We want a radio-controlled pickup truck that kids of eight and up build themselves from our 8 mm pin-and-beam blocks, with an unpowered model drone on a launcher at the back. Dealers keep asking for a set that drives, and we have none. Plan on 50,000 sets a year. We have our own toolroom and lines, so new pieces should be useful in other sets too. They must fit what customers already own: holes every 8 mm, 4.9 mm bore with 6.1 x 0.8 mm counterbores, blocks 7.8 mm thick, cross axles 4.7 mm across, module 1 gears.

Parked with the drone on, it has to fit a display bay 330 mm long, 200 wide and 130 high, and weigh under 700 g. I'd like 3 km/h on a hard indoor floor, a turn inside a 1.5 m circle, and 0.4 hours of driving on 3.7 V. Our two-stick 2.4 GHz handset is a separate job. Let go of the stick and the wheels go straight; lose the signal and it stops. Kids will twist the front wheels by hand and hold full lock for minutes, and neither may break anything. The drone is about 40 g. The launcher should aim all round and up to at least 60 degrees, stay where it's put, and let the drone lift off by hand.

What the child builds goes together and comes apart without tools, but getting at the battery must need one. Motors and charger use our standard micro-USB leads, so a charging lead in the wrong socket must do no harm. Give me two spare motor outputs for other sets. It has to pass EN 71-1 and EN 62115. Aim for a works cost of 14 euros without the handset; if something clever breaks that, drop it.

## Design

## What the truck has to stand

At an estimated 600 g the truck weighs 5.9 N. I work with four load cases:

- **Rolling.** With a resistance of 5 %, 0.3 N at a 24.75 mm tyre radius is 0.007 N m at the rear axle.
- **Leaning.** A child presses on the middle with 50 N. Over the 216 mm wheelbase that is 50 × 216 / 4 = 2,700 N mm, shared by two rails.
- **Twisting.** A hand turns a front wheel against the steering gears.
- **Aiming.** The drone's pegs are 96 mm from the launcher's pivot, and its weight lies no further out: 0.04 × 9.81 × 0.096 = 0.038 N m. The rail adds less than 0.01.

## Fitting two motors and a receiver between the axles

The chassis sits on the 8 mm lattice. The steering motor lies under the cab from x = 44 to 100 mm, and the drive motor under the bed from 156 to 212. That leaves 56 mm between them. The receiver box is 72 × 55.8 × 32 mm without the rails on its ends. Lying flat it would fill the gap and leave no room for leads. Standing upright behind the cab it takes 32 mm, with its ports facing down towards the motors.

Front and rear are separate modules, joined by two 15-hole beams. At a hole with its counterbores such a beam has a section modulus of about 53 mm³, so the leaning child causes 1,350 / 53 = 25 MPa. ABS yields at about 40. The notch at the hole's edge isn't in that sum and must be worked out before release.

## The choices that cost money

| Question | Options | Decision |
|---|---|---|
| Reduction | Spur pairs; worm; planetary | A 4.8:1 spur pair with a 10-tooth pinion at module 0.5 needs a wheel 25 mm over its tips, wider than a three-pitch (23.8 mm) case. A worm cannot be driven backwards, so no spring could straighten the wheels. **Planetary.** |
| Steering | Proportional, with position sensor; left-straight-right, with spring | The sensor, its wiring and a control loop buy little on a toy at this price. **Spring.** |
| Rear axle | Solid; differential | At full lock the wheels' paths differ by 100 / 486, about a fifth. A solid axle scrubs that off and pushes the nose wide. **Differential.** |
| Launcher hold | Ratchet; friction | A ratchet aims in steps and needs a release. **Friction.** |

## One motor unit, used twice

The cost aim also decides that drive and steering share one unit. A 130-size brushed motor turns at 13,000 rpm and stalls at 3.7 mN m. Two planetary stages follow, each with a 10-tooth sun, three 14-tooth planets and a 38-tooth ring: 4.8² = 23.04 to 1. The ring is moulded into the gear case. The output takes a standard cross axle, and the unit pins into any set.

| Axis | Needs | Gets |
|---|---|---|
| Rear axle | 0.007 N m | 3.7 × 23.04 × 0.8 × 1.4 × 0.9 = 86 mN m stalled; about 0.016 N m at best efficiency |
| Steering rack | 4.4 N of spring at lock, plus friction | about 6.5 N at a 1.1 A limit, which leaves 2.1 N for friction in the tyres and the rack; to be tested |
| Launcher tilt | under 0.05 N m | about 0.1 N m from two stiff pins (estimate) |
| Launcher swivel | jolts only | about 0.1 N m from two foam pads (estimate) |

A 20-tooth bevel pinion drives a 28-tooth crown, so the axle turns at 13,000 / 32.3 = 403 rpm. On 49.5 mm tyres that is 3.8 km/h free. Rolling resistance takes about 9 % off: 3.4 km/h.

A fork carries the pinion's axle and both half shafts, so one moulding sets the bevel mesh. The half shafts also run in a bearing just inside each wheel.

## Wheels that straighten themselves

A 12-tooth pinion moves the rack 6.5 mm each way. The steering arms are 16 mm long, so the lock is asin(6.5 / 16) = 24°.

One coil spring lies in a 26 mm window in the rack, between two fingers on the frame. Either direction squeezes it, so one spring sets the centre. At about 0.155 N/mm and 48 mm free length it gives 3.4 N straight ahead and 4.4 N at lock.

The pinion is not fixed to its axle. Four sprung fingers with beads grip the axle's flutes and click over at about 0.1 N m, or 17 N at the rack. That is above the motor's 0.068 N m stall, so a steady pull does not slip it. A twisted wheel does, before the gears suffer (0.1 N m puts about 2.8 N on each loaded tooth of the slow stage, some 10 MPa at its root), and so can the motor's run-on when the rack meets its stop. The centre is set at the rack, so a slip loses nothing.

For a long hold at lock the current drops to 0.7 A, under the 0.9 A that the resettable fuse carries when cool. Beside a stalled motor it carries less: its derating must be checked, and a larger fuse fitted if 0.7 A trips it.

## Launcher and drone

A turntable snaps together over two foam pads. Two beams on it carry the rail on stiff pivot pins. At rest the rail lies on the turntable at about 14°; pointing forwards, it can rise a further 97°. The drone sits on two pegs. Only the left socket grips, at about 10 N; the right one keeps the drone straight. The child must hold the rail while pulling, since 10 N at 96 mm is far more than the pivots hold.

## Pieces, materials, moulds

Nearly everything is injection moulded: at 50,000 sets, 107 short pins each make 5.35 million pins a year. A 32-cavity tool, not drawn yet, would need about 167,000 shots. Moulding asks for 0.6° of draft, pockets where a section would be thick, and gates where nothing lies against them.

| Family | Material | Why |
|---|---|---|
| Beams, panels, frame, rack, box, wings | ABS | holds size, takes colour |
| Pins, axles, pinions, planets, turntable top | acetal | springs back, slides dry |
| Gear case, suns, fork, knuckles, hub bearings, differential cage | PA6 | tough, and runs well against acetal |
| Lamps; tyres | PC; TPE | clear; grips |
| Centring spring | spring steel | coiled |
| Receiver board | FR4 | two layers |

Bought in are the motors with their capacitors and resettable fuses, a 500 mAh lithium cell with protection board, connectors, leads, switch, foam pads, ten tapping screws and the differential's 2 × 20 mm grooved pin.

## Leads a child can mix up

All five ports are micro-USB: four for motors, one for charging. On the motor ports contact 1, which carries a charger's 5 V, is left open, so a charging lead there closes no circuit. While the charging port is live, the controller must keep the motors off; its program isn't in the model yet. Both motor leads are the same length, and the drive's slack stands in a loop behind the box.

## Who builds what

The factory closes the motor units, the receiver box, the sprung rack, the turntable and the differential, whose steel pin has to be pressed in. The child then builds:

1. front axle, with the steering motor on top
2. drive motor, fork, turntable and differential
3. main rails, then the receiver box and its leads
4. cab, bed and bonnet
5. launcher, wheels and drone

The box lifts out once the drone, the roof bar and the two corner beams over its ends are off, its leads are unplugged and its two axles are pulled. Only then can the two screws of the cell's bay be reached and the cell unplugged. A motor unit is replaced whole, because its end cap is welded.

## Check against the brief

| Target | Verdict |
|---|---|
| 330 × 200 × 130 mm | Met: 294 × 178 × about 117, rail down |
| Under 700 g | 600 g estimated; to be weighed |
| 3 km/h | 3.4 calculated; to be tested |
| 1.5 m circle | About 1.2 m calculated; both wheels turn by the same angle, so they scrub a little; to be tested |
| 0.4 h on 3.7 V | 0.5 Ah × 0.8 / 1 A = 0.4 h, with no reserve; to be tested |
| Wheels go straight | To be tested: 3.4 N against an estimated 2.5 N of friction, which here includes turning the gears backwards |
| Stops without signal | The bridges short the motors; to be tested with the firmware |
| Twisted wheels, long lock | To be tested: at 0.7 A the motor gives about 4.2 N against 4.4, and relies on friction for the rest; past the stop the clutch no longer helps, and the knuckle's peg and the rack's lug take the twist, so both must be sized for it |
| Aim all round, 60° up | Met: endless; about 111° pointing forwards, but only just over 60° pointing backwards, where the drone's fin meets the receiver box |
| Launcher stays put; drone lifts off | To be tested; the drone should let go at about 10 N, with the rail held in the other hand |
| Tool-free build, tool for the battery | Battery: met, two screws on the cover. Build: only pins, push fits and snaps; the hand forces are to be tested |
| Existing blocks | Met: 8 mm pitch, 4.9 mm bore, 6.1 × 0.8 mm counterbores, 7.8 mm blocks, 4.7 mm axles, module 1 gears |
| Wrong socket; two spare outputs | Met: contact 1 is open on all motor ports; ports 1 and 3 are free |
| EN 71-1, EN 62115 | To be tested |
| 50,000 a year | Planned for, with multi-cavity tools |
| 14 euros | Not costed, and open until parts and tools are priced; served by the shared motor unit, the sensorless steering and pieces shared with other sets |

The thin spots are the centring force, the hold at lock and wear of the clutch's beads. A stiffer spring would help the first and hurt the second. A longer, softer one with the same preload would ease the hold and leave the centring as it is; it has to be worked out, and the beads need a life test.

design.py (build123d, millimetres) builds the pieces and their assembly, and ends with product, the parts list, where each made piece names the folder of its shop programs. Part 1 of 3:

FILE: design.py
import math
from contextlib import contextmanager
from functools import cache

from build123d import *


# The block system: these faces mate with any 8 mm pin-and-beam block. Its moulds are tuned to 0.02;
# axles and studs hold by friction alone, because a child must be able to pull them out again.
PITCH = 8
WIDE, HIGH, THIN = 7.4, 7.8, 3.9  # a block across its holes and along them; a thin beam
BEAM_W = 7.7  # 7.4 leaves too thin a wall beside a long beam's counterbores
BORE, CBORE, CDEEP = 4.9, 6.1, 0.8  # pin hole and its counterbores
AXLE, AXLE_ARM = 4.7, 1.86  # cross axle: 0.2 free in a pin hole
CROSS_GRIP, CROSS, CROSS_ARM = 4.65, 4.78, 1.9  # cross hole at its waist: one slot grips the axle's tips and the ring gives, so it slides at about 10 N
PIN, PIN_WALL, COLLAR = 4.8, 0.9, 5.9  # a pin's shank is 0.1 free in its hole
PIN_RIB, RIB_W, PIN_SLOT = 4.98, 2, 6.4  # its two friction ribs, which slide at 7 N; the slot that lets them give in a long pin's middle
PIN_LIP, LIP_W, PIN_SLIT, PIN_PRONG = 5.3, 2, 1.6, 5.6  # its snap lips and their prongs: 13 N in, 15 N out
PIVOT_RIB, PIVOT_RIB_W, PIVOT_LIP, PIVOT_PRONG = 4.99, 3, 5.2, 3.6  # the launcher's stiff pin, which holds 0.05 N m
AXLES = (2, 3, 5, 5.5, 6, 7)  # lengths in pitches
BARB, PRONG, JOURNAL = 5.5, 7, 5.6  # the split tip that keeps a wheel on, and a half shaft's journal
STUD, STUD_HIGH = 4.8, 1.7
CATCH = 3  # from a rail's middle to the inner face that a pin's lip catches on
PANEL_L, PANEL_W, SKIN = 87.8, 39.4, 1.1
FRAME_L, FRAME_W = 55.4, 39.4
DRAFT = 0.6
SLOPE = math.tan(math.radians(DRAFT))
SHUT_OFF = 3  # the draft of faces along which a mould's halves shut on each other
LEAN = math.tan(math.radians(SHUT_OFF))
GATE_WELL = 0.5  # the room for a gate's vestige, where another piece lies or runs close by
COLLAR_FLATS = CBORE - 2 * GATE_WELL  # across a pin's collar, which is gated on one of them
BOX_FILLET, SKIN_FILLET = 0.8, 0.7  # inside corners, half a wall: of the receiver box, and of tailgate and wings

# Wheels
TYRE_D, TYRE_W, TYRE_WALL, GROOVES = 49.5, 20, 2.4, 24
RIM_D, RIM_LIP, RIM_W, RIM_WALL, SPOKES, HUB_Z, HUB_L = 30.4, 33, 18.6, 1.3, 6, 2, 11.8

# Places on the lattice: x back from the bonnet's front pins, y to the right, z up
AXLE_Z, TRACK = 24, 100
KINGPIN_X, KINGPIN_Y, REAR_X = 24, 32, 240
STEER_ARM, RACK_TRAVEL = 16, 6.5
SPRING_D, SPRING_WIRE, SPRING_COILS, SPRING_FREE, SPRING_WINDOW = 4.6, 0.4, 23, 48, 26  # centring spring: 3.4 N straight ahead, 4.4 N at full lock
FINGER_W, FINGER_L, FINGER_TOP = 1.6, 3.5, 10  # the frame's two fingers, between which it lies
HUB_FACE = TRACK / 2 + HUB_Z + HUB_L / 2 + 0.1
STUB_HEAD, SHAFT_END = -6, 2.8  # where a stub axle starts from its kingpin, and a half shaft from the middle, so that its gate clears the cross pin
DECK_Z, ROOF_Z, BONNET_TILT = 56, 88, 14.5
TAIL_X, ARCH_Y, ARCH_GAP = 272, 36, 2.1  # the tailgate, and the arches in its lamp rail's ends that clear the rear tyres
SWIVEL_X, TILT_X, TILT_Z, RAIL_TILT = 208, 248, 72, 13.8
BOX_X, SWITCH_Y = 110, 13
LIFT = TYRE_D / 2 - AXLE_Z  # of the lattice above the floor

# Gears, module 1 and 20 degrees
PINION_TEETH, BEVEL_TEETH, CROWN_TEETH, SIDE_TEETH = 12, 20, 28, 12
PINION_W, CLUTCH_D, CLUTCH_L, CLUTCH_SLIT, SLIT_R = 5.5, 9, 10, 1.7, 0.45  # the steering pinion, and the fingers of its clutch, which slips at 0.1 N m
BEAD_D, BEAD_L, BEAD_LIFT = 2.1, 2.4, 0.25  # the fingers' beads, and how far the axle lifts them when it clicks over
PINION_SHIFT = 1  # of its teeth toward the motor, which leaves the fingers their length
TURNTABLE_TEETH, INNER_TEETH = 60, 20
HOOK_W, HOOK_Z = 10, 5.5  # the hooks of its four snap fingers
BRAKE_X, BRAKE_Z, BRAKE_L, BRAKE_W, BRAKE_FREE = 17, 9.1, 14, 7, 2  # its foam friction pads, which the top squeezes to 1.4
DIFF_SHIFT, DIFF_BACK, DIFF_R, DIFF_PIN = -0.9, 7.4, 10.9, 2  # the bevels' centre, their backs, cage, cross pin

# Motor unit: its axis is Z, the nose's face is z = 0
UNIT_W, UNIT_L, UNIT_WALL, UNIT_SCREW = 23.8, 56, 1.4, 14.1
SOCKET_D, LEAD_D, BUSH_D = 7, 2.4, 3.8
STAGE_MODULE, SUN_TEETH, PLANET_TEETH, RING_TEETH, PLANET_W, PEG = 0.5, 10, 14, 38, 2.9, 2
STAGE_BACKLASH = 0.3  # in modules
SUN_BORE = 1.9  # 0.1 tight on the motor's shaft, so that it still grips when damp and warm
PLANET_R = STAGE_MODULE * (SUN_TEETH + PLANET_TEETH) / 2
STAGE_Z, PLATE_Z, CAN_Z, SHELL_END = (12.1, 16.9), 20, 21.5, 48.2  # slow and fast stage, motor plate, motor, rear wall
CAN_D, CAN_FLATS, CAN_L, CAN_BOSS = 20.1, 15.1, 25, 6.1  # 130-size motor
TAB_X = 0.33 * CAN_D
CAP_Z, VENT_Z, VENT_L = UNIT_L - UNIT_WALL, 41.5, 2.2  # the end cap's seat, and the vents in the ridges

# Receiver box: its base lies on z = 0, its ports look toward -y
BOX_L, BOX_W, BOX_H, BOX_WALL, SEAM = 72, 55.8, 32, 1.6, 10.5
LUG_Z, PORTS = (10, 26), (-22, -11, 0, 11, 22)
COVER_L, COVER_W, COVER_T = 67, 50.6, 1.4
BAY_L, BAY_W, BAY_FLOOR = 52, 29, 20.6
BOARD_L, BOARD_W, BOARD_T, BOARD_Z = 67, 51.4, 1.6, 7.6
BOX_SCREWS = [(x, y) for x in (-29.5, 29.5) for y in (-14, 20.5)]
SOCKET_Y, SWITCH_AT, SWITCH_TRAVEL, LEVER_Z = -23.9, 22.4, 2, 2.2
NECK_L, NECK_H = 5.4, 4  # of the switch's slider
CELL_L, CELL_W, CELL_T, CELL_X, PAD_T = 42, 25, 8, -4, 1
CELL_PLUG_X, CELL_PLUG_Y, CELL_PLUG_PITCH, CELL_PLUG_H, WINDOW_L, WINDOW_W = 21.6, -2, 3.96, 16.5, 10, 15  # JST VH plug, under a window in the bay's floor
TAB_AT, TAB_W, LOCK_Y = 30.1, 4.6, 10  # the cover's two tabs, and the screws that lock them
SCREW_D, PILOT = 2.2, 1.7

# Drone: span station, leading edge, trailing edge, top; its lower edge rises along a line (height at the root, slope)
WING = [(4.1, -2, 28, 12.3), (20, -4.5, 28, 12.3), (48, 2.5, 28, 12.3), (84, 10.5, 23, 12.3), (89, 13, 21, 11.8)]
TAILPLANE = [(4.1, -3.9, 12, 4), (14, -3.9, 12, 4), (43, 0, 12, 4), (48, 3, 10, 3.3)]
WING_EDGE, TAILPLANE_EDGE, WING_SKIN = (3.5, 0.06), (-2, 0.06), 1.2
SCOOP_FLOOR = 5.8  # 1.6 above the lower edge

X, Y, Z = Vector(1, 0, 0), Vector(0, 1, 0), Vector(0, 0, 1)
BASE = (Align.CENTER, Align.CENTER, Align.MIN)
SIDES = (-1, 1)  # left, right


# ---------------------------------------------------------------- shared features
def at(point, axis=Z, along=None):
    """The place whose Z is axis and whose X is along."""
    return Location(Plane(tuple(point), x_dir=along or (Y if abs(axis.X) > 0.9 else X), z_dir=axis))


def turned(*outline):
    """A solid of revolution about Z from (radius, z) corners."""
    with BuildPart() as solid:
        with BuildSketch(Plane.XZ):
            Polygon(*outline, align=None)
        revolve(axis=Axis.Z)
    return solid.part


def post(d, start, end):
    """A round post or hole along Z that is d across at start and has draft toward end."""
    return turned((0, start), (d / 2, start), (d / 2 - abs(end - start) * SLOPE, end), (0, end))


def coved(pocket, way, radius):
    """The room of a pocket that opens that way, with its floor's and walls' corners rounded."""
    pocket = pocket.solid()
    rim = pocket.faces().sort_by(Axis((0, 0, 0), way))[-1].edges()
    return pocket.fillet(radius, [edge for edge in pocket.edges() if edge not in rim])


def gate_well(d, face):
    """The recess for a pin gate in the upper face at that z."""
    floor = face - GATE_WELL
    return turned((0, floor), (d / 2 - 0.1, floor), (d / 2, face), (0, face))


def mouth(start, end):
    """Corners of a pin hole from its narrowest place to the rim of its counterbore."""
    step = end - CDEEP
    return [(BORE / 2, start), (BORE / 2 + (step - start) * SLOPE, step), (CBORE / 2, step), (CBORE / 2 + SLOPE, end + 0.2)]


@cache
def pin_bore(high=HIGH, land=0):
    """A pin hole along Z, narrowest at its middle, with a counterbore at each end."""
    half = mouth(land / 2, high / 2)
    return turned((0, -half[-1][1]), *[(r, -z) for r, z in half[::-1] if z], *half, (0, half[-1][1]))


@cache
def side_bore(start=-CATCH - 0.2):
    """A pin hole that one core pin forms from +Z."""
    half = mouth(start, HIGH / 2)
    return turned((0, start), *half, (0, half[-1][1]))


@cache
def cross_section(across, arm, narrow=0):
    """Two arms with round tips; the one along Y may be narrow less across."""
    with BuildSketch() as cross:
        Rectangle(arm, across + 1)
        Circle((across - narrow) / 2, mode=Mode.INTERSECT)
        Rectangle(across + 1, arm)
        Circle(across / 2, mode=Mode.INTERSECT)
    return cross.sketch


@cache
def cross_socket(depth=PITCH):
    """A cross hole that widens from z = 0 to its mouth."""
    grow = 2 * depth * SLOPE
    with BuildPart() as socket:
        loft([Pos(0, 0, z) * cross_section(CROSS + more, CROSS_ARM + more, CROSS - CROSS_GRIP).face() for z, more in ((0, 0), (depth, grow))], ruled=True)
    return socket.part


@cache
def cross_bore(high=PITCH):
    with BuildPart() as bore:
        add(cross_socket(high / 2))
        add(cross_socket(high / 2), rotation=(180, 0, 0))
    return bore.part


def row(kinds, start=(0, 0), way=0):
    """Holes a pitch apart in the direction way: o for a pin hole, + for a cross hole."""
    c, s = math.cos(math.radians(way)), math.sin(math.radians(way))
    return [(Vector(start[0] + k * PITCH * c, start[1] + k * PITCH * s), kind) for k, kind in enumerate(kinds)]


# ---------------------------------------------------------------- beams: holes along Z
BENT = math.degrees(math.atan2(4, 3))
BEAMS = {
    **{f"beam {n}": row("o" * n) for n in (1, 3, 4, 5, 7, 9, 11, 13, 15)},
    **{f"thin beam {n}": row("+" + "o" * (n - 2) + "+") for n in (2, 3, 4)},
    "thin beam 5": row("++oo+"),
    "half bush": row("+"),
    "axle beam": row("+oo"),
    "large L beam": row("oo", (0, 2 * PITCH), -90) + row("ooooo"),
    "small L beam": row("o", (0, PITCH)) + row("ooo+"),
    "mudguard": row("+oooooo") + row("oo+", (8 * PITCH, 2 * PITCH), 90),
    "fin": row("+ooo") + row("ooo+", (3 * PITCH, 0), BENT)[1:],
}


@cache
def web_pockets(span, high):
    """The lightening pockets between two holes of a beam, on both faces."""
    with BuildPart() as pockets:
        for face in (Plane.XY.offset(high / 2), (-Plane.XY).offset(high / 2)):
            with BuildSketch(face):
                for s in SIDES:
                    Polygon((0, s * 1.3), (s * 0.95, s * 2.65), (-s * 0.95, s * 2.65), align=None)
                if span > PITCH + 1:
                    Rectangle(span - PITCH - 0.2, 5.3)
            extrude(amount=-0.35 * high, taper=1)
    return pockets.part


@cache
def make_beam(name):
    holes, high = BEAMS[name], THIN if name.startswith(("thin", "half")) else HIGH
    webs = [(at((a + b) / 2, Z, b - a), (b - a).length) for (a, _), (b, _) in zip(holes, holes[1:])]
    with BuildPart() as beam:
        with BuildSketch():
            with Locations(holes[0][0]):
                Circle(BEAM_W / 2)
            for place, span in webs:
                with Locations(place):
                    SlotCenterToCenter(span, BEAM_W)
        extrude(amount=high / 2, both=True, taper=DRAFT)
        for centre, kind in holes:
            with Locations(Location(centre, BENT if name == "fin" and centre.Y else 0)):
                add(pin_bore(high) if kind == "o" else cross_bore(), mode=Mode.SUBTRACT)
        for place, span in webs:
            add(place * web_pockets(round(span, 1), high), mode=Mode.SUBTRACT)
    return beam.part


# ---------------------------------------------------------------- cross blocks: cross holes along Z, then pin holes along Y
CROSS_BLOCKS = {"cross block 2": "+o", "cross block 3": "+oo", "box post": "++++oo"}


@cache
def make_cross_block(name):
    holes = row(CROSS_BLOCKS[name])
    end = holes[-1][0].X
    with BuildPart() as block:
        with BuildSketch():
            with Locations((end / 2 + 2, 0)):
                SlotCenterToCenter(end + 4, HIGH)
        extrude(amount=HIGH / 2, both=True, taper=DRAFT)
        with BuildSketch(Plane.XZ):
            with Locations((end / 2 - 2, 0)):
                SlotCenterToCenter(end + 4, HIGH)
        extrude(amount=PITCH, both=True, mode=Mode.INTERSECT)
        for centre, kind in holes:
            with Locations(at(centre, Z if kind == "+" else Y)):
                add(cross_bore() if kind == "+" else pin_bore(), mode=Mode.SUBTRACT)
    return block.part


# ---------------------------------------------------------------- connectors: a hole along Z, axle sockets round it
CONNECTORS = {"end connector": ("+", [X]), "straight connector": ("o", [X, -X]), "corner connector": ("o", [X, Y])}


@cache
def make_connector(name):
    kind, ways = CONNECTORS[name]
    with BuildPart() as connector:
        with BuildSketch():
            Circle(WIDE / 2)
        extrude(amount=HIGH / 2, both=True, taper=DRAFT)
        for way in ways:
            with Locations(at((0, 0, 0), way, Z)):
                Cylinder(WIDE / 2 - 0.1, 1.5 * PITCH - 0.1, align=BASE)
        for way in ways:
            with Locations(at(way * PITCH / 2, way, Z)):
                add(cross_socket(), mode=Mode.SUBTRACT)
        add(pin_bore() if kind == "o" else cross_bore(), mode=Mode.SUBTRACT)
    return connector.part


def make_joiner():
    """Along X; four grip flutes."""
    length = 2 * PITCH - 0.2
    with BuildPart() as joiner:
        Cylinder(WIDE / 2, length, rotation=(0, 90, 0))
        with Locations(*[Rot(45 + 90 * k, 0, 0) * Pos(0, 0, WIDE / 2) for k in range(4)]):
            Box(length - 4, 5, 0.9, mode=Mode.SUBTRACT)
        add(cross_bore(2 * PITCH), rotation=(0, 90, 0), mode=Mode.SUBTRACT)
    return joiner.part


def make_bush():
    """Along X; the flange toward +X has four scallops that fit between studs."""
    r, end = WIDE / 2, HIGH / 2
    with BuildPart() as bush:
        add(turned((0, -end), (r, -end), (r, 1.3 - end), (r - 0.4, 1.7 - end), (r - 0.4, end - 1.7), (r, end - 1.3), (r, end), (0, end)), rotation=(0, 90, 0))
        with BuildSketch(Plane.YZ.offset(end)):
            with GridLocations(PITCH - 0.8, PITCH - 0.8, 2, 2):
                Circle(2.2)
        extrude(amount=-1.9, mode=Mode.SUBTRACT)
        add(cross_bore(), rotation=(0, 90, 0), mode=Mode.SUBTRACT)
    return bush.part


# ---------------------------------------------------------------- pins and axles: along X, the collar at the origin
@cache
def collar_flats():
    with BuildPart() as flats:
        with GridLocations(0, COLLAR_FLATS + 1, 1, 2):
            Box(2, 1, COLLAR)
    return flats.part


@cache
def shank(length, rib=PIN_RIB, rib_w=RIB_W, over_lips=PIN_LIP, prong=PIN_PRONG):
    """Half a collar and a slit shank along +X. Only its ribs and lips touch the hole; the lips have a ramp each way, so that it pulls out again."""
    r, tip, lip, waist = PIN / 2, length - 0.1, length - CDEEP - 0.08, length - PITCH / 2
    with BuildPart() as part:
        add(turned((0, lip), (r, lip), (over_lips / 2, lip + 0.3), (r - 0.1, tip), (0, tip)), rotation=(0, 90, 0))
        Box(2 * length, PITCH, LIP_W, mode=Mode.INTERSECT)
        add(turned((0, 0), (rib / 2, 0), (rib / 2, waist + 0.3), (r - 0.05, waist + 1.2), (0, waist + 1.2)), rotation=(0, 90, 0))
        Box(2 * length, PITCH, rib_w, mode=Mode.INTERSECT)
        add(turned((0, 0), (COLLAR / 2, 0), (COLLAR / 2, 0.75), (r, 0.75), (r, lip + 0.3), (r - 0.15, tip), (0, tip)), rotation=(0, 90, 0))
        add(collar_flats(), mode=Mode.SUBTRACT)
        add(post(PIN - 2 * PIN_WALL, length, 0), rotation=(0, 90, 0), mode=Mode.SUBTRACT)
        with Locations((length, 0, 0)):
            Box(2 * prong, PIN_SLIT, PITCH, mode=Mode.SUBTRACT)
        if length > PITCH:
            with Locations((PITCH / 2 + 0.4, 0, 0)):
                Box(PIN_SLOT, PIN_SLIT, PITCH, mode=Mode.SUBTRACT)
    return part.part


@cache
def axle_rod(start, end):
    tip = AXLE / 2 - 0.4
    with BuildPart() as rod:
        extrude(Plane.YZ.offset(start) * cross_section(AXLE, AXLE_ARM), end - start)
        add(turned((0, start), (tip, start), (tip + 1, start + 1), (tip + 1, end - 1), (tip, end), (0, end)), rotation=(0, 90, 0), mode=Mode.INTERSECT)
    return rod.part


def make_pin():
    with BuildPart() as pin:
        add(shank(PITCH), rotation=(0, 0, 180))
        add(shank(PITCH))
    return pin.part


def make_pivot_pin():
    """A pin with wide ribs and short prongs, which turns stiffly."""
    half = shank(PITCH, PIVOT_RIB, PIVOT_RIB_W, PIVOT_LIP, PIVOT_PRONG)
    with BuildPart() as pin:
        add(half, rotation=(0, 0, 180))
        add(half)
    return pin.part


def make_long_pin():
    with BuildPart() as pin:
        add(shank(PITCH), rotation=(0, 0, 180))
        add(shank(2 * PITCH))
    return pin.part


def make_axle_pin():
    with BuildPart() as pin:
        add(axle_rod(-0.7, PITCH - 0.1))
        add(post(PIN - 2 * PIN_WALL, PITCH, 0), rotation=(0, -90, 0), mode=Mode.SUBTRACT)
        add(shank(PITCH), rotation=(0, 0, 180))
    return pin.part


def make_half_pin():
    with BuildPart() as pin:
        add(shank(PITCH), rotation=(0, 0, 180))
        add(turned((0, 0), (COLLAR / 2, 0), (COLLAR / 2, CDEEP), (STUD / 2, CDEEP), (STUD / 2, CDEEP + STUD_HIGH), (0, CDEEP + STUD_HIGH)), rotation=(0, 90, 0))
        add(collar_flats(), mode=Mode.SUBTRACT)
        add(post(PIN - 2 * PIN_WALL, PITCH, 0), rotation=(0, 90, 0), mode=Mode.SUBTRACT)
    return pin.part


def make_eye_pin():
    """A pin hole along Z at the origin, and a shank along +X."""
    with BuildPart() as pin:
        with BuildSketch():
            Circle(WIDE / 2)
            Rectangle(PITCH / 2, WIDE, align=(Align.MIN, Align.CENTER))
        extrude(amount=HIGH / 2, both=True, taper=DRAFT)
        with Locations((PITCH / 2 - 0.5, 0, 0)):
            Cylinder(COLLAR / 2, 1, rotation=(0, 90, 0))
        with Locations((PITCH / 2, 0, 0)):
            add(shank(PITCH))
        add(pin_bore(land=2), mode=Mode.SUBTRACT)  # the land makes it a friction hinge
    return pin.part


def make_axle(holes):
    """Its gated end stands back, so that it can butt on another axle or a socket's floor."""
    with BuildPart() as axle:
        add(axle_rod(GATE_WELL, holes * PITCH - 0.1))
    return axle.part


def wheel_axle(face):
    """A cross axle whose split tip snaps out beyond the hub's face at x = face."""
    tip = face + 1.5
    with BuildPart() as axle:
        add(turned((0, face), (AXLE / 2, face), (BARB / 2, face + 0.35), (BARB / 2, face + 0.5), (AXLE / 2 - 0.3, tip), (0, tip)), rotation=(0, 90, 0))
        Box(2 * tip, PITCH, AXLE_ARM - 0.1, mode=Mode.INTERSECT)
        add(axle_rod(0, face + 0.8))
        with Locations((tip, 0, 0)):
            Box(2 * PRONG, AXLE_ARM + 0.1, PITCH, mode=Mode.SUBTRACT)
    return axle.part


def make_stub_axle():
    with BuildPart() as axle:
        add(wheel_axle(HUB_FACE - KINGPIN_Y - STUB_HEAD))
        with Locations((0.5, 0, 0)):
            Cylinder(3.2, 1, rotation=(0, 90, 0))
    return axle.part


def make_half_shaft():
    """Its two collars lie between the rail and the hub bearing, and its journal in that bearing."""
    middle = 4 * PITCH - SHAFT_END
    with BuildPart() as shaft:
        add(wheel_axle(HUB_FACE - SHAFT_END))
        extrude(Plane.YZ.offset(middle + HIGH / 2 - 0.6) * cross_section(JOURNAL, AXLE_ARM), PITCH + 0.8)
        with Locations(*[(middle + s * (HIGH / 2 - 0.6), 0, 0) for s in SIDES]):
            Cylinder(WIDE / 2, 1.2, rotation=(0, 90, 0))
    return shaft.part


def make_hub_bearing():
    """Two pin holes along Z, and between them a bore that lets a half shaft's barbs through."""
    with BuildPart() as bearing:
        with BuildSketch():
            SlotCenterToCenter(2 * PITCH, BEAM_W)
            Circle(JOURNAL / 2 + 1.7)
        extrude(amount=HIGH / 2, both=True, taper=DRAFT)
        add([post(JOURNAL + 0.3, s * PITCH / 2, 0) for s in SIDES], mode=Mode.SUBTRACT)
        with Locations((-PITCH, 0), (PITCH, 0)):
            add(pin_bore(), mode=Mode.SUBTRACT)
    return bearing.part


def make_lamp():
    """A round plate that presses on a stud at z = 0."""
    hole = STUD / 2 - 0.02  # 0.04 tight: more would craze the polycarbonate
    with BuildPart() as lamp:
        add(turned((hole, 0), (3.45, 0), (3.45, 2), (3.9, 2), (3.9, 3.2), (STUD / 2, 3.2), (STUD / 2, 3.2 + STUD_HIGH), (1.3, 3.2 + STUD_HIGH), (1.3, 3.4), (0, 3.4), (0, 2), (hole, 2)))
    return lamp.part


# ---------------------------------------------------------------- frame and panels: (centre, the way the mouth looks) of each hole
FRAME_HOLES = [
    *[(Vector(x, s * 16), Z) for x in (-24, -8, 8, 24) for s in SIDES],
    *[(Vector(x, s * 16), Y * s) for x in (-16, 0, 16) for s in SIDES],
    *[(Vector(s * 24, y), X * s) for y in (-8, 0, 8) for s in SIDES],
]
FORK_HOLES = [(centre, way) for centre, way in FRAME_HOLES if centre.X < 0]
PANEL_HOLES = [
    *[(Vector(x, s * 16), Z) for x in (-32, 0, 32) for s in SIDES],
    *[(Vector(x, s * 16), Y * s) for x in (-24, -16, -8, 8, 16, 24) for s in SIDES],
    *[(Vector(s * 40, y), X * s) for y in (-16, -8, 0, 8, 16) for s in SIDES],
]
TAILGATE_HOLES = [
    *[(Vector(x, 0, 0), Z) for x in (-24, -8, 8, 24)],
    *[(Vector(x, -16, -8), Z) for x in (-32, -24, -16, 16, 24, 32)],
    *[(Vector(x, 0, 0), Y) for x in (-32, -16, 0, 16, 32)],
    *[(Vector(s * 40, 0, 0), X * s) for s in SIDES],
]


def bores(holes):
    return [at(centre, way) * (pin_bore() if way == Z else side_bore()) for centre, way in holes]


def frame_rails(*pins):
    """Four rails, with room for the lips of the pins in the end rails and at those places along the sides."""
    with BuildPart() as rails:
        with BuildSketch():
            RectangleRounded(FRAME_L, FRAME_W, WIDE / 2)
            Rectangle(FRAME_L - 2 * WIDE, FRAME_W - 2 * WIDE, mode=Mode.SUBTRACT)
            with Locations(*[(x, 0) for x in pins]):
                Rectangle(CBORE, 2 * (16 - CATCH), mode=Mode.SUBTRACT)
            Rectangle(2 * (24 - CATCH), 2 * PITCH + CBORE, mode=Mode.SUBTRACT)
        extrude(amount=HIGH / 2, both=True, taper=DRAFT)
    return rails.part


def make_frame():
    with BuildPart() as frame:
        add(frame_rails(-16, 0, 16))
        with BuildSketch(Plane.XY.offset(HIGH / 2)):  # the fingers for the centring spring
            with GridLocations(0, SPRING_WINDOW + FINGER_L, 1, 2):
                Rectangle(FINGER_W, FINGER_L)
        extrude(amount=FINGER_TOP - HIGH / 2, taper=DRAFT)
        chamfer(frame.edges().group_by(Axis.Z)[-1].filter_by(Axis.X), 0.3)
        add(bores(FRAME_HOLES), mode=Mode.SUBTRACT)
    return frame.part


def fork_bearing(s):
    return at((0, s * 16, 0), Y * s) * side_bore(-HIGH / 2)


def make_fork():
    """Half a frame, open to the rear, that carries the differential and its pinion."""
    with BuildPart() as fork:
        add(frame_rails(-16))
        with BuildSketch(Plane.XZ):
            with Locations((-FRAME_L / 2, 0)):
                SlotCenterToCenter(FRAME_L, HIGH + 0.1)
        extrude(amount=FRAME_W, both=True, mode=Mode.INTERSECT)
        add([*bores(FORK_HOLES), *[fork_bearing(s) for s in SIDES]], mode=Mode.SUBTRACT)
    return fork.part


def make_panel():
    with BuildPart() as panel:
        with BuildSketch():
            Rectangle(PANEL_L, PANEL_W)
        extrude(amount=HIGH / 2, both=True, taper=DRAFT)
        with BuildSketch(Plane.YZ.offset(-40), Plane.YZ.offset(40)):  # the end rails are round like beams
            Rectangle(PANEL_W + 2, HIGH + 2)
            RectangleRounded(PANEL_W + 0.1, HIGH + 0.1, WIDE / 2, mode=Mode.SUBTRACT)
        extrude(amount=4.3, both=True, mode=Mode.SUBTRACT)
        with BuildSketch(Plane.XY.offset(-HIGH / 2)):
            Rectangle(2 * (40 - CATCH), 2 * (16 - CATCH))
            with Locations(*[centre for centre, way in PANEL_HOLES if way == Z]):
                Circle(WIDE / 2, mode=Mode.SUBTRACT)
        extrude(amount=HIGH - SKIN, taper=DRAFT, mode=Mode.SUBTRACT)
        for s in SIDES:  # room for the lips of the corner pins
            with BuildSketch(Plane.XZ):
                Polygon((s * 35.8, -4), (s * (40 - CATCH), -4), (s * (39.9 - CATCH), 3), (s * 35.9, 3), align=None)
            slot = extrude(amount=PANEL_W / 2, both=True, mode=Mode.PRIVATE)
            with BuildSketch(Plane.YZ):
                SlotCenterToCenter(32, 2 * (HIGH / 2 - SKIN))
                Polygon((-18.8, 0), (-18.9, -5), (18.9, -5), (18.8, 0), align=None)
            add(slot & extrude(amount=s * 40, mode=Mode.PRIVATE), mode=Mode.SUBTRACT)
        add(bores(PANEL_HOLES), mode=Mode.SUBTRACT)
        with BuildSketch(Plane.XY.offset(HIGH / 2)):  # the engraved figure
            for s in SIDES:
                for line in ([(-27, s * 10.5), (-21, s * 4.5), (21, s * 4.5), (27, s * 10.5)], [(s * 34, -9), (s * 29, -4), (s * 29, 4), (s * 34, 9)]):
                    add(stroke(line, 0.6))
        extrude(amount=-0.2, mode=Mode.SUBTRACT)
    return panel.part


def stroke(points, width):
    """A band of that width along a broken line."""
    points = [Vector(p) for p in points]
    normals = [Z.cross(b - a).normalized() for a, b in zip(points, points[1:])]
    mitres = [(a + b) * (width / 2 / (1 + a.dot(b))) for a, b in zip([normals[0], *normals], [*normals, normals[-1]])]
    return Face(Wire.make_polygon([p - m for p, m in zip(points, mitres)] + [p + m for p, m in zip(points, mitres)][::-1]))


def tyre_arch(s):
    """The room of a rear tyre at one end of the tailgate."""
    r = TYRE_D / 2 + ARCH_GAP
    return at((0, AXLE_Z - DECK_Z, REAR_X - TAIL_X), X * s) * turned((0, ARCH_Y - r * LEAN), (r, ARCH_Y), (r, PANEL_L / 2), (0, PANEL_L / 2))


def rail_end_bore(s):
    """It cores out the lamp rail's end; beside the arch a pin hole would leave no wall."""
    return at((0, -15.4, -7), X * s) * post(3.2, PANEL_L / 2, 40 - CATCH)


def make_tailgate():
    """Y is up and Z looks to the rear: a top rail, a curved skin, and a lamp rail under it."""
    with BuildPart() as gate:
        with BuildSketch(Plane.YZ) as outline:
            with BuildLine():
                Polyline((-3.7, 3.9), (2.7, 3.9), (3.7, 2.9), (3.7, -3.9), (-3.7, -3.9), (-12.3, -11.9), (-19.65, -11.9), (-19.7, -8), (-19.65, -4.1), (-12, -4.1), (-11.9, 0.8))
                ThreePointArc((-11.9, 0.8), (-8, 3), (-3.7, 3.9))
            make_face()
            fillet(outline.vertices().sort_by_distance((-12, -4.1, 0))[0], SKIN_FILLET)
        extrude(amount=PANEL_L / 2, both=True)
        with BuildSketch(Plane.YZ) as room:
            with BuildLine():
                Polyline((-3.55, 2.5), (-3.3, -13), (-12.2, -13), (-12.1, -5.5), (-10.7, -5.5), (-10.6, 0))
                ThreePointArc((-10.6, 0), (-7.3, 1.8), (-3.55, 2.5))
            make_face()
            fillet([room.vertices().sort_by_distance(corner)[0] for corner in ((-12.1, -5.5, 0), (-10.6, 0, 0), (-3.55, 2.5, 0))], SKIN_FILLET)
        hollow = extrude(amount=41, both=True, mode=Mode.PRIVATE)
        with BuildSketch(Plane.XY.offset(-13)):
            Rectangle(80, 60)
        add(hollow & extrude(amount=17, taper=DRAFT, mode=Mode.PRIVATE), mode=Mode.SUBTRACT)
        with BuildSketch(Plane.XY.offset(-11.9)):  # cores out the lamp rail's middle
            with Locations((0, -16)):
                Rectangle(23, 4.8)
        add(coved(extrude(amount=6.4, taper=DRAFT, mode=Mode.PRIVATE), -Z, SKIN_FILLET), mode=Mode.SUBTRACT)
        add([at(centre, way) * (pin_bore() if way == Z else side_bore(-3.9 if way == Y else -CATCH)) for centre, way in TAILGATE_HOLES], mode=Mode.SUBTRACT)
        for s in SIDES:
            add([tyre_arch(s), rail_end_bore(s)], mode=Mode.SUBTRACT)
    return gate.part


# ---------------------------------------------------------------- wheels: the outer face looks to +Z
def make_rim():
    r, end = RIM_D / 2, RIM_W / 2
    inner = r - RIM_WALL - 0.1
    with BuildPart() as rim:
        add(turned((inner, HUB_Z), (inner + 0.1, end - 1), (inner + 0.9, end), (RIM_LIP / 2, end), (RIM_LIP / 2, end - RIM_WALL), (r, end - RIM_WALL), (r, RIM_WALL - end), (RIM_LIP / 2, RIM_WALL - end), (RIM_LIP / 2, -end), (inner + 0.15, -end)))
        with BuildSketch(Plane.XY.offset(HUB_Z)):
            Circle(r - 0.5)
            Circle(inner - 1.2, mode=Mode.SUBTRACT)
            Circle(6)
            with PolarLocations(9.5, SPOKES):
                Rectangle(9, 2)
        extrude(amount=1.6, both=True)
        with Locations((0, 0, HUB_Z + 1.6)), PolarLocations(4.9, 2 * SPOKES, 15):  # dimples round the hub
            Cylinder(0.5, 0.8, mode=Mode.SUBTRACT)
        with BuildSketch(Plane.XY.offset(HUB_Z)):
            Circle(WIDE / 2)
        extrude(amount=HUB_L / 2, both=True, taper=DRAFT)
        with Locations((0, 0, HUB_Z)):
            add(cross_bore(HUB_L + 0.2), mode=Mode.SUBTRACT)
    return rim.part


def make_tyre():
    """The beads are 0.8 smaller than the rim, and grip it."""
    r, side, bead, seat = TYRE_D / 2, TYRE_W / 2, RIM_D / 2 - 0.4, RIM_W / 2 - RIM_WALL
    with BuildPart() as tyre:
        with BuildSketch(Plane.XZ) as section:
            Polygon((bead, -seat), (RIM_LIP / 2 + 0.1, -seat), (RIM_LIP / 2 + 0.1, 0.7 - side), (19, -side), (r, -side), (r, side), (19, side), (RIM_LIP / 2 + 0.1, side - 0.7), (RIM_LIP / 2 + 0.1, seat), (bead, seat), align=None)
            fillet(section.vertices().group_by(Axis.X)[-1], 2.5)
            Polygon((bead - 1, 2 - seat), (17, 2 - seat), (18.5, TYRE_WALL - side), (r - 3.4, TYRE_WALL - side), (r - TYRE_WALL, 3.4 - side), (r - TYRE_WALL, side - 3.4), (r - 3.4, side - TYRE_WALL), (18.5, side - TYRE_WALL), (17, seat - 2), (bead - 1, seat - 2), align=None, mode=Mode.SUBTRACT)
        revolve(axis=Axis.Z)
        groove = Solid.extrude(Plane.YZ.offset(r - 0.9) * stroke([(-1.4, -side - 1), (1.2, -5.5), (-1.2, -1), (1.2, 3.5), (-1.2, 8), (-0.4, side + 1)], 0.9), X * 2)
        with PolarLocations(0, GROOVES, 180 / GROOVES):
            add(groove, mode=Mode.SUBTRACT)
    return tyre.part


def make_steering_wheel():
    with BuildPart() as wheel:
        Torus(9.6, 1.4)
        with BuildSketch():
            with PolarLocations(6, 3, 90):
                Rectangle(7, 2)
        extrude(amount=0.8, both=True)
        with BuildSketch():
            Circle(WIDE / 2)
        extrude(amount=HIGH / 2, both=True, taper=DRAFT)
        add(cross_bore(), mode=Mode.SUBTRACT)
    return wheel.part


# ---------------------------------------------------------------- gears: axis Z, a tooth on +X
PRESSURE = math.radians(20)


def flank(teeth, module, low, high, backlash=0.15):
    """(radius, half the tooth's angle) along an involute, from low to high modules off the pitch circle."""
    pitch = teeth * module / 2
    involute = lambda a: math.tan(a) - a
    half = lambda r: (math.pi - backlash) / (2 * teeth) + involute(PRESSURE) - involute(math.acos(min(1, pitch * math.cos(PRESSURE) / r)))
    return [(r, half(r)) for r in (pitch + module * (low + (high - low) * k / 5) for k in range(6))]


def toothed(teeth, side, turn=0):
    """The face inside a ring of teeth with that flank."""
    point = lambda r, a: Vector(r * math.cos(a), r * math.sin(a))
    (root, wide), (tip, narrow), step, edges = side[0], side[-1], 2 * math.pi / teeth, []
    for a in (step * (k + turn) for k in range(teeth)):
        edges += [
            Edge.make_spline([point(r, a - half) for r, half in side]),
            Edge.make_three_point_arc(point(tip, a - narrow), point(tip, a), point(tip, a + narrow)),
            Edge.make_spline([point(r, a + half) for r, half in side[::-1]]),
            Edge.make_three_point_arc(point(root, a + wide), point(root, a + step / 2), point(root, a + step - wide)),
        ]
    return Face(Wire(edges))


def bevel_cone(teeth, mate, front, back, turn=0):
    """Straight bevel teeth whose apex is the origin, between the planes z = -front and z = -back."""
    cone = math.atan2(teeth, mate)
    virtual, length = teeth / math.cos(cone), math.hypot(teeth, mate) / 2
    side = [(math.tan(cone + math.atan((r - virtual / 2) / length)), half / math.cos(cone)) for r, half in flank(virtual, 1, -1.15, 0.9, 0.2)]
    return Solid.make_loft([Pos(0, 0, -h) * toothed(teeth, [(r * h, a) for r, a in side], turn).outer_wire() for h in (back, front)], ruled=True)


def clutch_slits():
    """They part the pinion's four fingers, narrow faster above the beads, and have round roots."""
    tip, root = -PINION_W / 2 - CLUTCH_L, -PINION_W / 2 - 0.5
    waist = CLUTCH_SLIT / 2 - BEAD_L * SLOPE
    side = [(CLUTCH_SLIT / 2, tip), (waist, tip + BEAD_L), (waist - (root - tip - BEAD_L) * LEAN, root)]
    with BuildPart() as slits:
        with BuildSketch(Plane.XZ, Plane.YZ) as outline:
            Polygon(*side, *[(-x, z) for x, z in side[::-1]], align=None)
            fillet(outline.vertices().group_by(Axis.Y)[-1], SLIT_R)
        extrude(amount=PITCH, both=True)
    return slits.part


def make_pinion():
    """It runs on its axle in a round bore. Beads on four fingers lie in the axle's flutes and drive it; they click over when it is overloaded."""
    face, tip, bead = PINION_W / 2, -PINION_W / 2 - CLUTCH_L, BEAD_D / 2
    bore, grip = AXLE / 2 + 0.05, AXLE / 2 - 0.04  # the fingers' ends press on the axle's tips
    corner = math.radians(45) - math.asin(AXLE_ARM / AXLE)
    seat = AXLE / 2 * math.cos(corner) + math.sqrt(bead**2 - (AXLE / 2 * math.sin(corner)) ** 2) - 0.04  # and the beads on its edges
    with BuildPart() as pinion:
        extrude(toothed(PINION_TEETH, flank(PINION_TEETH, 1, -1.2, 1, 0.2)), face, both=True)
        add(turned((0, tip), (bore + 0.9, tip), (CLUTCH_D / 2, -face), (0, -face)))
        add(turned((0, tip), (grip, tip), (grip, tip + BEAD_L), (bore, tip + BEAD_L), (bore + (face - tip - BEAD_L) * SLOPE, face), (0, face)), mode=Mode.SUBTRACT)
        with BuildSketch(Plane.XY.offset(tip)):
            with PolarLocations(seat, 4, 45):
                Circle(bead)
            Circle(bore + 0.3, mode=Mode.INTERSECT)
            Circle(AXLE / 2 - BEAD_LIFT, mode=Mode.SUBTRACT)
        extrude(amount=BEAD_L)
        add([clutch_slits(), gate_well(8.6, face)], mode=Mode.SUBTRACT)
    return pinion.part


def make_bevel_pinion():
    front, back, end = DIFF_R + 0.3, 16, 20.8
    with BuildPart() as pinion:
        add(bevel_cone(BEVEL_TEETH, CROWN_TEETH, front, back))
        add(post(21.4, -back, -front), mode=Mode.INTERSECT)
        add(post(WIDE + 1, -back, -end))
        add(turned((3.8, -front), (5.6, -front), (5.5, 2 - back), (3.9, 2 - back)), mode=Mode.SUBTRACT)
        with Locations((0, 0, -back)):
            add(cross_bore(10), mode=Mode.SUBTRACT)
    return pinion.part


def small_bevel():
    with BuildPart() as gear:
        add(bevel_cone(SIDE_TEETH, SIDE_TEETH, 4.4, DIFF_BACK))
        add(post(13, -DIFF_BACK, -4), mode=Mode.INTERSECT)
    return gear.part


def make_side_gear():
    with BuildPart() as gear:
        add(small_bevel())
        with Locations((0, 0, -DIFF_BACK)):
            add(cross_socket(4), mode=Mode.SUBTRACT)
    return gear.part


def make_spider_gear():
    with BuildPart() as gear:
        add(small_bevel())
        Cylinder(DIFF_PIN / 2 + 0.1, 20, mode=Mode.SUBTRACT)
    return gear.part


def diff_window():
    """The cage's window, which two side cores form from +Y and -Y."""
    with BuildPart() as window:
        with BuildSketch(Plane.XZ):
            with Locations((0, -DIFF_SHIFT)):
                Rectangle(2 * DIFF_BACK + 0.2, 2 * DIFF_BACK + 0.2)
        extrude(amount=DIFF_R + 0.2, both=True, taper=-DRAFT)
    return window.part


def make_diff_cage():
    """The crown's apex is the origin; its back lies toward -Z."""
    end, front = 12.1, 6.6
    with BuildPart() as cage:
        add(bevel_cone(CROWN_TEETH, BEVEL_TEETH, front + 0.2, end, 0.5))
        add(post(28.4, -end, -front), mode=Mode.INTERSECT)
        add(post(2 * DIFF_R, -end, end))
        add(diff_window(), mode=Mode.SUBTRACT)
        add(turned((4, -end), (9.2, -end), (9.1, -front - 1.8), (4.1, -front - 1.8)), mode=Mode.SUBTRACT)
        add(turned((4, end), (9, end), (9, end - 1.6), (4, end - 1.6)), mode=Mode.SUBTRACT)
        for s in SIDES:
            add(post(BORE + 0.25, s * end, 0), mode=Mode.SUBTRACT)
        with Locations((0, 0, -DIFF_SHIFT)):
            Cylinder(DIFF_PIN / 2 - 0.04, 30, rotation=(0, 90, 0), mode=Mode.SUBTRACT)
    return cage.part


def make_cross_pin():
    with BuildPart() as pin:
        Cylinder(DIFF_PIN / 2, 20, align=BASE)
        chamfer(pin.edges().filter_by(GeomType.CIRCLE), 0.2)
        with Locations((0, 0, 15)), PolarLocations(DIFF_PIN / 2, 3):
            Box(0.25, 0.25, 10, rotation=(0, 0, 45), mode=Mode.SUBTRACT)
    return pin.part


# ---------------------------------------------------------------- steering
RACK_PITCH_Z, KING_PEG = PITCH - PINION_TEETH / 2, 4.7
RACK_SLOT = STEER_ARM - math.sqrt(STEER_ARM**2 - RACK_TRAVEL**2)
SPRING_X, SPRING_Z, CHANNEL_W = -PITCH, -0.4, SPRING_D + 0.3  # in the rack
LID_Z, LID_T, LID_L = FINGER_TOP - PITCH + 0.2, 1.4, SPRING_WINDOW + 2 * (FINGER_L + RACK_TRAVEL + 1.5)


def make_rack():
    """Slides along Y; the origin lies under the pinion, level with the rack's middle.

    The centring spring lies in a window of its own length; the frame's fingers come up through a slot and stand against its ends.
    """
    stop = FRAME_W / 2 - WIDE - RACK_TRAVEL
    with BuildPart() as rack:
        with BuildSketch(Plane.XY.offset(-4)):
            Polygon((-12.1, -27), (-5.4, -30), (-5.4, -36), (3.8, -36), (3.8, 36), (-5.4, 36), (-5.4, 30), (-12.1, 27), align=None)
        extrude(amount=8, taper=DRAFT)
        with BuildSketch(Plane.XY.offset(4)):
            with Locations((-1, -20.5), (-1, 20.5)):
                Rectangle(6.4, 12)
        extrude(amount=-6.4, taper=DRAFT, mode=Mode.SUBTRACT)
        for wide, long, floor in ((CHANNEL_W + 0.2, LID_L + 0.2, LID_Z), (CHANNEL_W, SPRING_WINDOW, SPRING_Z - SPRING_D / 2 - 0.1), (FINGER_W + 0.4, LID_L - 2, -4)):
            with BuildSketch(Plane.XY.offset(floor)):
                with Locations((SPRING_X, 0)):
                    Rectangle(wide, long)
            extrude(amount=4 - floor, taper=-DRAFT, mode=Mode.SUBTRACT)
        with Locations(*[(SPRING_X, s * (LID_L / 2 + 0.1), LID_Z) for s in SIDES]):  # room for the vestige of the lid's gate, either way round
            Box(3, 2 * GATE_WELL, 3, align=BASE, mode=Mode.SUBTRACT)
        with Locations((-7.2, -26.4), (-7.2, 26.4)):
            add(post(2.4, -4, 1.2), mode=Mode.SUBTRACT)
        with Locations((SPRING_X, 0, LID_Z + LID_T)):  # room for the clutch's fingers to spread
            Box(9, 2 * RACK_TRAVEL + CLUTCH_D, 1, align=BASE, mode=Mode.SUBTRACT)
        with BuildSketch(Plane.XY.offset(4)):
            with Locations((-RACK_SLOT / 2, -KINGPIN_Y), (-RACK_SLOT / 2, KINGPIN_Y)):
                SlotCenterToCenter(RACK_SLOT + 0.2, KING_PEG + 0.25)
        extrude(amount=-8, taper=DRAFT, mode=Mode.SUBTRACT)
        with BuildSketch(Plane.YZ.offset(-4.2)):
            with Locations((0, RACK_PITCH_Z + 0.85)):
                Rectangle(8 * math.pi + 1, 4, align=(Align.CENTER, Align.MIN))
            with Locations(*[(k * math.pi, RACK_PITCH_Z) for k in range(-3, 4)]):
                half, lean = math.pi / 4 + 0.04, math.tan(PRESSURE)
                Polygon((1.25 * lean - half, -1.25), (half - 1.25 * lean, -1.25), (half + lean, 1), (-half - lean, 1), align=None)
        extrude(amount=9, mode=Mode.SUBTRACT)
        with Locations((0, 0, -5)):  # the lug that meets the frame at full lock
            Box(7, 2 * stop, 2)
        with BuildSketch(Plane.XY.offset(-6)):
            Rectangle(4.2, 2 * stop - 2.8)
        extrude(amount=5, taper=DRAFT, mode=Mode.SUBTRACT)
        with BuildSketch(Plane.XY.offset(-4)):
            with Locations((-0.5, -10), (-0.5, 10)):
                Rectangle(5.4, 6)
        extrude(amount=3.2, taper=DRAFT, mode=Mode.SUBTRACT)
    return rack.part


def make_rack_lid():
    """Welded on at the factory, so that the spring is captive."""
    with BuildPart() as lid:
        with Locations((SPRING_X, 0, LID_Z)):
            Box(CHANNEL_W + 0.16, LID_L, LID_T, align=BASE)
    return lid.part


def make_centring_spring():
    with BuildPart() as spring:
        with BuildSketch():
            Circle(SPRING_D / 2)
            Circle(SPRING_D / 2 - SPRING_WIRE, mode=Mode.SUBTRACT)
        extrude(amount=SPRING_FITTED)
    return spring.part


KNUCKLE_IN, KNUCKLE_OUT = STUB_HEAD + 1.2, TRACK / 2 + HUB_Z - HUB_L / 2 - KINGPIN_Y - 0.2


def stub_bore():
    return at((0, 0, 0), Y) * post(AXLE + 0.6, KNUCKLE_OUT + 0.1, KNUCKLE_IN - 0.1)


def make_right_knuckle():
    """The kingpin is Z, the wheel lies toward +Y and the arm points to +X."""
    with BuildPart() as knuckle:
        with BuildSketch():
            with Locations((0, (KNUCKLE_IN + KNUCKLE_OUT) / 2)):
                RectangleRounded(PITCH, KNUCKLE_OUT - KNUCKLE_IN, 1)
        extrude(amount=HIGH / 2, both=True, taper=DRAFT)
        with BuildSketch():
            with Locations((STEER_ARM / 2, 0)):
                SlotCenterToCenter(STEER_ARM, 7)
        extrude(amount=HIGH / 2, both=True, taper=DRAFT)
        for x, s in ((0, -1), (0, 1), (STEER_ARM, 1)):
            with Locations((x, 0, 0)):
                add(post(KING_PEG, s * 3.5, s * 11.5))
                add(post(2.2, s * 11.5, s * 4), mode=Mode.SUBTRACT)
        with BuildSketch(Plane.XY.offset(-HIGH / 2)):
            with Locations((STEER_ARM - 3.7, 0)):
                SlotCenterToCenter(7.4, 4)
        extrude(amount=HIGH / 2 - 0.01, taper=DRAFT, mode=Mode.SUBTRACT)
        add(stub_bore(), mode=Mode.SUBTRACT)
    return knuckle.part


def make_left_knuckle():
    with BuildPart() as knuckle:
        add(mirror(make_right_knuckle(), Plane.XZ, mode=Mode.PRIVATE))
    return knuckle.part


# ---------------------------------------------------------------- turntable: the lower mounts' holes lie in z = 0
def mount_holes(z):
    return [(Vector(x, s * 16, z), Y * s) for x in (-8, 0, 8) for s in SIDES]


def mounts(foot, z):
    """Two three-hole rails that stand from the plane foot out past their holes at z."""
    way = math.copysign(1, z - foot)
    with BuildPart() as rails:
        with BuildSketch(Plane.XY.offset(foot)):
            with Locations((0, -16.45), (0, 16.45)):
                Rectangle(23.6, 6.9)
        extrude(amount=z - foot + way * 4, taper=DRAFT)
        with BuildSketch(Plane.XZ):
            with Locations((0, z)):
                SlotCenterToCenter(2 * PITCH, WIDE)
            Polygon((-11.7, z), (11.7, z), (11.9, foot), (-11.9, foot), align=None)
        extrude(amount=24, both=True, mode=Mode.INTERSECT)
        add(bores(mount_holes(z)), mode=Mode.SUBTRACT)
    return rails.part


def make_turntable_base():
    with BuildPart() as base:
        add(turned((12, 10.4), (24, 10.4), (24, 5.6), (22.6, 5.6), (22.5, 8.8), (12, 8.8)))
        add(mounts(8.8, 0))
        with BuildSketch(Plane.XY.offset(10.4)):
            with Locations((0, -16.45), (0, 16.45)):
                Rectangle(20, 4)
        extrude(amount=-6.6, taper=DRAFT, mode=Mode.SUBTRACT)
        with BuildSketch(Plane.XY.offset(8.8)):  # the floors of the pads' pockets
            with Locations((-BRAKE_X, 0), (BRAKE_X, 0)):
                Rectangle(BRAKE_W + 2.4, BRAKE_L + 2.4)
        extrude(amount=-1, taper=DRAFT)
        with Locations((-BRAKE_X, 0, BRAKE_Z), (BRAKE_X, 0, BRAKE_Z)):
            Box(BRAKE_W + 0.4, BRAKE_L + 0.4, 2, align=BASE, mode=Mode.SUBTRACT)
    return base.part


def make_friction_pad():
    with BuildPart() as pad:
        Box(BRAKE_W, BRAKE_L, BRAKE_FREE, align=BASE)
    return pad.part


def finger_lanes():
    """Two crossed bars that give the snap fingers their width; they widen from the hooks to the roots."""
    with BuildPart() as lanes:
        with BuildSketch(Plane.XZ, Plane.YZ):
            Polygon(*[(s * (HOOK_W / 2 + (z - HOOK_Z) * LEAN), z) for s, z in ((-1, 4), (1, 4), (1, 12), (-1, 12))], align=None)
        extrude(amount=TURNTABLE_TEETH / 2, both=True)
    return lanes.part


def make_turntable_top():
    with BuildPart() as top:
        extrude(Plane.XY.offset(4.3) * toothed(TURNTABLE_TEETH, flank(TURNTABLE_TEETH, 1, -1.25, 1)), 7.7)
        add(turned((0, 4.3), (31.1, 4.3), (31.1, 9.5), (28.8, 12), (0, 12)), mode=Mode.INTERSECT)
        add(turned((0, 4.3), (27.3, 4.3), (27.2, 10.5), (11.85, 10.5), (11.85, 8.9), (0, 8.9)), mode=Mode.SUBTRACT)
        extrude(Plane.XY.offset(8) * toothed(INNER_TEETH, flank(INNER_TEETH, 1, -0.6, 0.7)), 5, mode=Mode.SUBTRACT)
        add(turned((27.4, 12), (27.5, 11.5), (28.2, 11.5), (28.3, 12)), mode=Mode.SUBTRACT)  # the seam inside the toothed ring
        fingers = turned((24.15, 10.5), (24.15, HOOK_Z), (23.5, HOOK_Z), (23.5, HOOK_Z - 0.3), (24.3, 4.3), (25.3, 4.3), (25.4, 10.5))
        add(fingers & finger_lanes())  # they hook under the base's rim
        for k in range(4):  # a window above each hook
            with BuildSketch(Plane.XZ.rotated((0, 0, 90 * k - 25))):
                Polygon((22, 10.5), (24.15, 10.5), (24.2, 12), (22, 12), align=None)
            revolve(axis=Axis.Z, revolution_arc=50, mode=Mode.SUBTRACT)
        add(mounts(12, 16))
    return top.part


# ---------------------------------------------------------------- drone: X points to the tail, the right side lies toward +Y
def below_edge(edge):
    """All that lies under a wing's lower edge."""
    return Solid.make_box(200, 200, 50, Plane((0, 4, edge[0]), x_dir=X, z_dir=Z - Y * edge[1])).moved(Pos(Vector(-100, 0, 0) - (Y + Z * edge[1]).normalized() * 50 - (Z - Y * edge[1]).normalized() * 50))

def aerofoil(stations, edge, inset=0):
    """The solid under a wing's skin: a curved nose, a flat crown and a short rear wall."""
    sections = []
    for y, lead, trail, top in stations:
        low = edge[0] + (y - 4) * edge[1]
        y, lead, trail, top = min(y, stations[-1][0] - inset), lead + 1.6 * inset, trail - inset, top - inset
        crown, bevel = lead + 0.55 * (trail - lead), min(1, (top - low) / 2)
        corners = [(crown, y, top), (trail - bevel, y, top), (trail - 0.1, y, top - bevel), (trail, y, low - 0.5), (lead - 0.2, y, low - 0.5)]
        nose = Edge.make_spline([corners[-1], corners[0]], [Vector(0.5, 0, (top - low) / 9), X])
        sections.append(Wire([nose, *[Edge.make_line(a, b) for a, b in zip(corners, corners[1:])]]))
    return Solid.make_loft(sections, ruled=True)


def arch(first, last, r, start, length):
    """A round-topped block along Y that stands over the holes from x = first to last."""
    with BuildPart() as block:
        with BuildSketch(Plane.XY.offset(-4)):
            with Locations(((first + last) / 2, start + length / 2)):
                Rectangle(last - first + 2 * r + 0.1, length)
        extrude(amount=4 + r, taper=DRAFT)
        with BuildSketch(Plane.XZ):
            with Locations((first, 0), (last, 0)):
                Circle(r)
            with Locations(((first + last) / 2, -2)):
                Rectangle(last - first + 2 * r + 1, 4)
            if last > first:
                with Locations(((first + last) / 2, 0)):
                    Rectangle(last - first, 2 * r)
        extrude(amount=-30, mode=Mode.INTERSECT)
    return block.part


def fairing(stations, edge, holes):
    """A shell that is open below, on a root rail with pin holes along Y."""
    first, last = holes[0][0].X, holes[-1][0].X
    outside = aerofoil(stations, edge)
    with BuildPart() as shell:
        add(outside)
        add(aerofoil(stations, edge, WING_SKIN), mode=Mode.SUBTRACT)
        add(below_edge(edge), mode=Mode.SUBTRACT)
        with BuildSketch(Plane.XY.offset(-WIDE / 2)) as foot:
            with Locations(((first + last) / 2, 8.9)):
                Rectangle(last - first + 7.6, 9)
        rail = extrude(amount=20, taper=-DRAFT, mode=Mode.PRIVATE)
        add(rail & aerofoil(stations, edge, 0.3) - below_edge(edge))
        add(rail & below_edge(edge))
        add(extrude(foot.sketch, HIGH, taper=DRAFT, mode=Mode.PRIVATE) & arch(first, last, HIGH / 2, 0, 2 * PITCH))
        add([arch(centre.X, centre.X, 2.9, PITCH + CATCH, 1.2) for centre, _ in holes], mode=Mode.SUBTRACT)  # room for the pins' lips
        add(bores(holes), mode=Mode.SUBTRACT)
    return shell.part


WING_ROOT = [(Vector(x, PITCH), -Y) for x in (8, 16, 24)]
WING_PODS = [(Vector(24, y, PITCH), X) for y in (36, 44)]
TAILPLANE_ROOT = [(Vector(x, PITCH), -Y) for x in (0, 8)]


def root_pocket():
    with BuildPart() as pocket:
        with BuildSketch(Plane.XZ.offset(-4)):
            Polygon((6, 4.2), (26.2, 4.2), (26.2, 10.6), (13, 10.6), (6, 8), align=None)
        extrude(amount=-7.8, taper=DRAFT)
    return coved(pocket.part, -Y, SKIN_FILLET)


def wing_half(seat):
    """A right wing, whose socket for the launcher's peg is seat across at its mouth."""
    peg = Pos(0, 2 * PITCH)
    with BuildPart() as wing:
        add(fairing(WING, WING_EDGE, WING_ROOT))
        add(root_pocket(), mode=Mode.SUBTRACT)
        add(peg * post(9.8, 13, 3) & aerofoil(WING, WING_EDGE, 0.3) - below_edge(WING_EDGE))  # scoop over the launcher's peg
        add(peg * post(7.9, 5, -HIGH / 2) & below_edge(WING_EDGE))  # the socket hangs from the scoop's floor
        with BuildSketch(Plane.XY.offset(0.2 - WIDE / 2)):  # and a web ties it to the root rail and the skin
            Polygon((1.6, 13.3), (4.6, 12.5), (5.8, 13.2), (3.2, 15), align=None)
        web = extrude(amount=2 * PITCH, taper=-DRAFT, mode=Mode.PRIVATE)
        add([web & aerofoil(WING, WING_EDGE, 0.3), web & below_edge(WING_EDGE)])
        add(peg * post(7.6, 14, SCOOP_FLOOR), mode=Mode.SUBTRACT)
        add(peg * post(seat, -4, SCOOP_FLOOR + 1), mode=Mode.SUBTRACT)
        with BuildSketch(Plane.XY.offset(4.3)):  # rail for the gun pod
            with Locations((24.4, 40)):
                Rectangle(6.6, 15.4)
        extrude(amount=7.1, taper=-DRAFT)
        add(bores(WING_PODS), mode=Mode.SUBTRACT)
    return wing.part


def make_right_wing():
    """Its socket is free, and only keeps the drone straight."""
    return wing_half(AXLE + 0.45)


def make_left_wing():
    """Its socket's taper grips the peg's tip, 0.03 tight, and lets go at about 10 N."""
    with BuildPart() as wing:
        add(mirror(wing_half(AXLE + 0.125), Plane.XZ, mode=Mode.PRIVATE))
    return wing.part


def make_right_tailplane():
    with BuildPart() as tailplane:
        add(fairing(TAILPLANE, TAILPLANE_EDGE, TAILPLANE_ROOT))
    return tailplane.part


def make_left_tailplane():
    with BuildPart() as tailplane:
        add(mirror(make_right_tailplane(), Plane.XZ, mode=Mode.PRIVATE))
    return tailplane.part


# ---------------------------------------------------------------- motor unit
NOSE_HOLES = [(Vector(x, y, 4), -Z) for x, y in ((-8, 0), (8, 0), (0, -8), (0, 8))]
NOSE_LUGS, TAIL_LUGS = ([(Vector(x, s * 8, z), Y * s) for x in (-8, 8) for s in SIDES] for z in (4, UNIT_L - 4))


@cache
def unit_section(inset=0, ridge=True):
    """Flat sides, bevelled corners and a round ridge above and below."""
    w = UNIT_W / 2 - inset
    with BuildSketch() as section:
        Polygon((7, w), (-7, w), (-w, 7), (-w, -7), (-7, -w), (7, -w), (w, -7), (w, 7), align=None)
        if ridge:
            with BuildLine():
                ThreePointArc((w, -7), (w + 2.8, 0), (w, 7))
                Line((w, 7), (-w, 7))
                ThreePointArc((-w, 7), (-w - 2.8, 0), (-w, -7))
                Line((-w, -7), (w, -7))
            make_face()
    return section.sketch


@cache
def unit_ears():
    with BuildSketch() as ears:
        add(unit_section())
        with Locations((-UNIT_SCREW, 0), (UNIT_SCREW, 0)):
            Circle(2.4)
    return ears.sketch


def unit_lugs(z, foot):
    """Four round-ended lugs for pin holes along Y at z, which stand on the plane foot."""
    inner, outer = PITCH - CATCH, UNIT_W / 2
    with BuildPart() as lugs:
        with BuildSketch(Plane.XY.offset(foot)):
            with GridLocations(2 * PITCH, inner + outer, 2, 2):
                Rectangle(WIDE + 0.1, outer - inner)
        extrude(amount=z - foot + math.copysign(4, z - foot), taper=DRAFT)
        with BuildSketch(Plane.XZ):
            with Locations((-PITCH, z), (PITCH, z)):
                Circle(WIDE / 2)
            with Locations((0, (z + foot) / 2)):
                Rectangle(UNIT_W, abs(z - foot))
        extrude(amount=outer + 1, both=True, mode=Mode.INTERSECT)
    return lugs.part


def lip_window(way):
    """Room behind an axial hole of the nose for a pin's lip."""
    with BuildPart() as window:
        with BuildSketch(Plane(way * 4.9 + Z * 7.6, x_dir=Z, z_dir=way)):
            Rectangle(1.15, 5.8)
        extrude(amount=7.2, taper=-DRAFT)
    return window.part


def make_gear_case():
    w, floor = UNIT_W / 2, 10
    with BuildPart() as case:
        with BuildSketch(Plane.XY.offset(8.4)):
            SlotCenterToCenter(16, 7.6)
            SlotOverall(UNIT_W, 8.8, rotation=90)
        extrude(amount=-8.4, taper=DRAFT)
        extrude(Plane.XY.offset(PLATE_Z - 2) * unit_section(ridge=False), 8.4 - PLATE_Z + 2, taper=DRAFT)
        extrude(Plane.XY.offset(PLATE_Z - 2) * unit_ears(), 2)
        for s in SIDES:  # the ridges' sloping fronts, on either side of the screw
            with BuildSketch(Plane.XZ):
                Polygon((s * (w - 0.4), PLATE_Z - 4.6), (s * (w + 2.8), PLATE_Z - 2), (s * (w - 0.4), PLATE_Z - 2), align=None)
            ramp = extrude(amount=7, both=True, mode=Mode.PRIVATE)
            with BuildSketch(Plane.XY.offset(PLATE_Z - 2)):
                add(unit_section(0.1))
                Rectangle(2 * UNIT_W, 5, mode=Mode.SUBTRACT)
            add(ramp & extrude(amount=-6, taper=DRAFT, mode=Mode.PRIVATE))
        add(unit_lugs(4, floor))
        add([at(centre, way) * side_bore() for centre, way in NOSE_HOLES + NOSE_LUGS], mode=Mode.SUBTRACT)
        add([lip_window(way) for way in (X, -X, Y, -Y)], mode=Mode.SUBTRACT)
        add(post(SOCKET_D + 0.35, floor, 0), mode=Mode.SUBTRACT)
        add(turned((0, floor), (8.7, floor), (9.1, STAGE_Z[0]), (0, STAGE_Z[0])), mode=Mode.SUBTRACT)
        extrude(Plane.XY.offset(STAGE_Z[0] - 0.1) * toothed(RING_TEETH, flank(RING_TEETH, STAGE_MODULE, -0.7, 1.25, -STAGE_BACKLASH), 0.5), 8, mode=Mode.SUBTRACT)
        with Locations((-UNIT_SCREW, 0, PLATE_Z), (UNIT_SCREW, 0, PLATE_Z)):
            Cylinder(SCREW_D / 2 + 0.1, 4, mode=Mode.SUBTRACT)
        with Locations((8.6, 7.6, PLATE_Z), (-8.6, -7.6, PLATE_Z)):  # for the plate's dowels
            Cylinder(0.65, 3, mode=Mode.SUBTRACT)
    return case.part
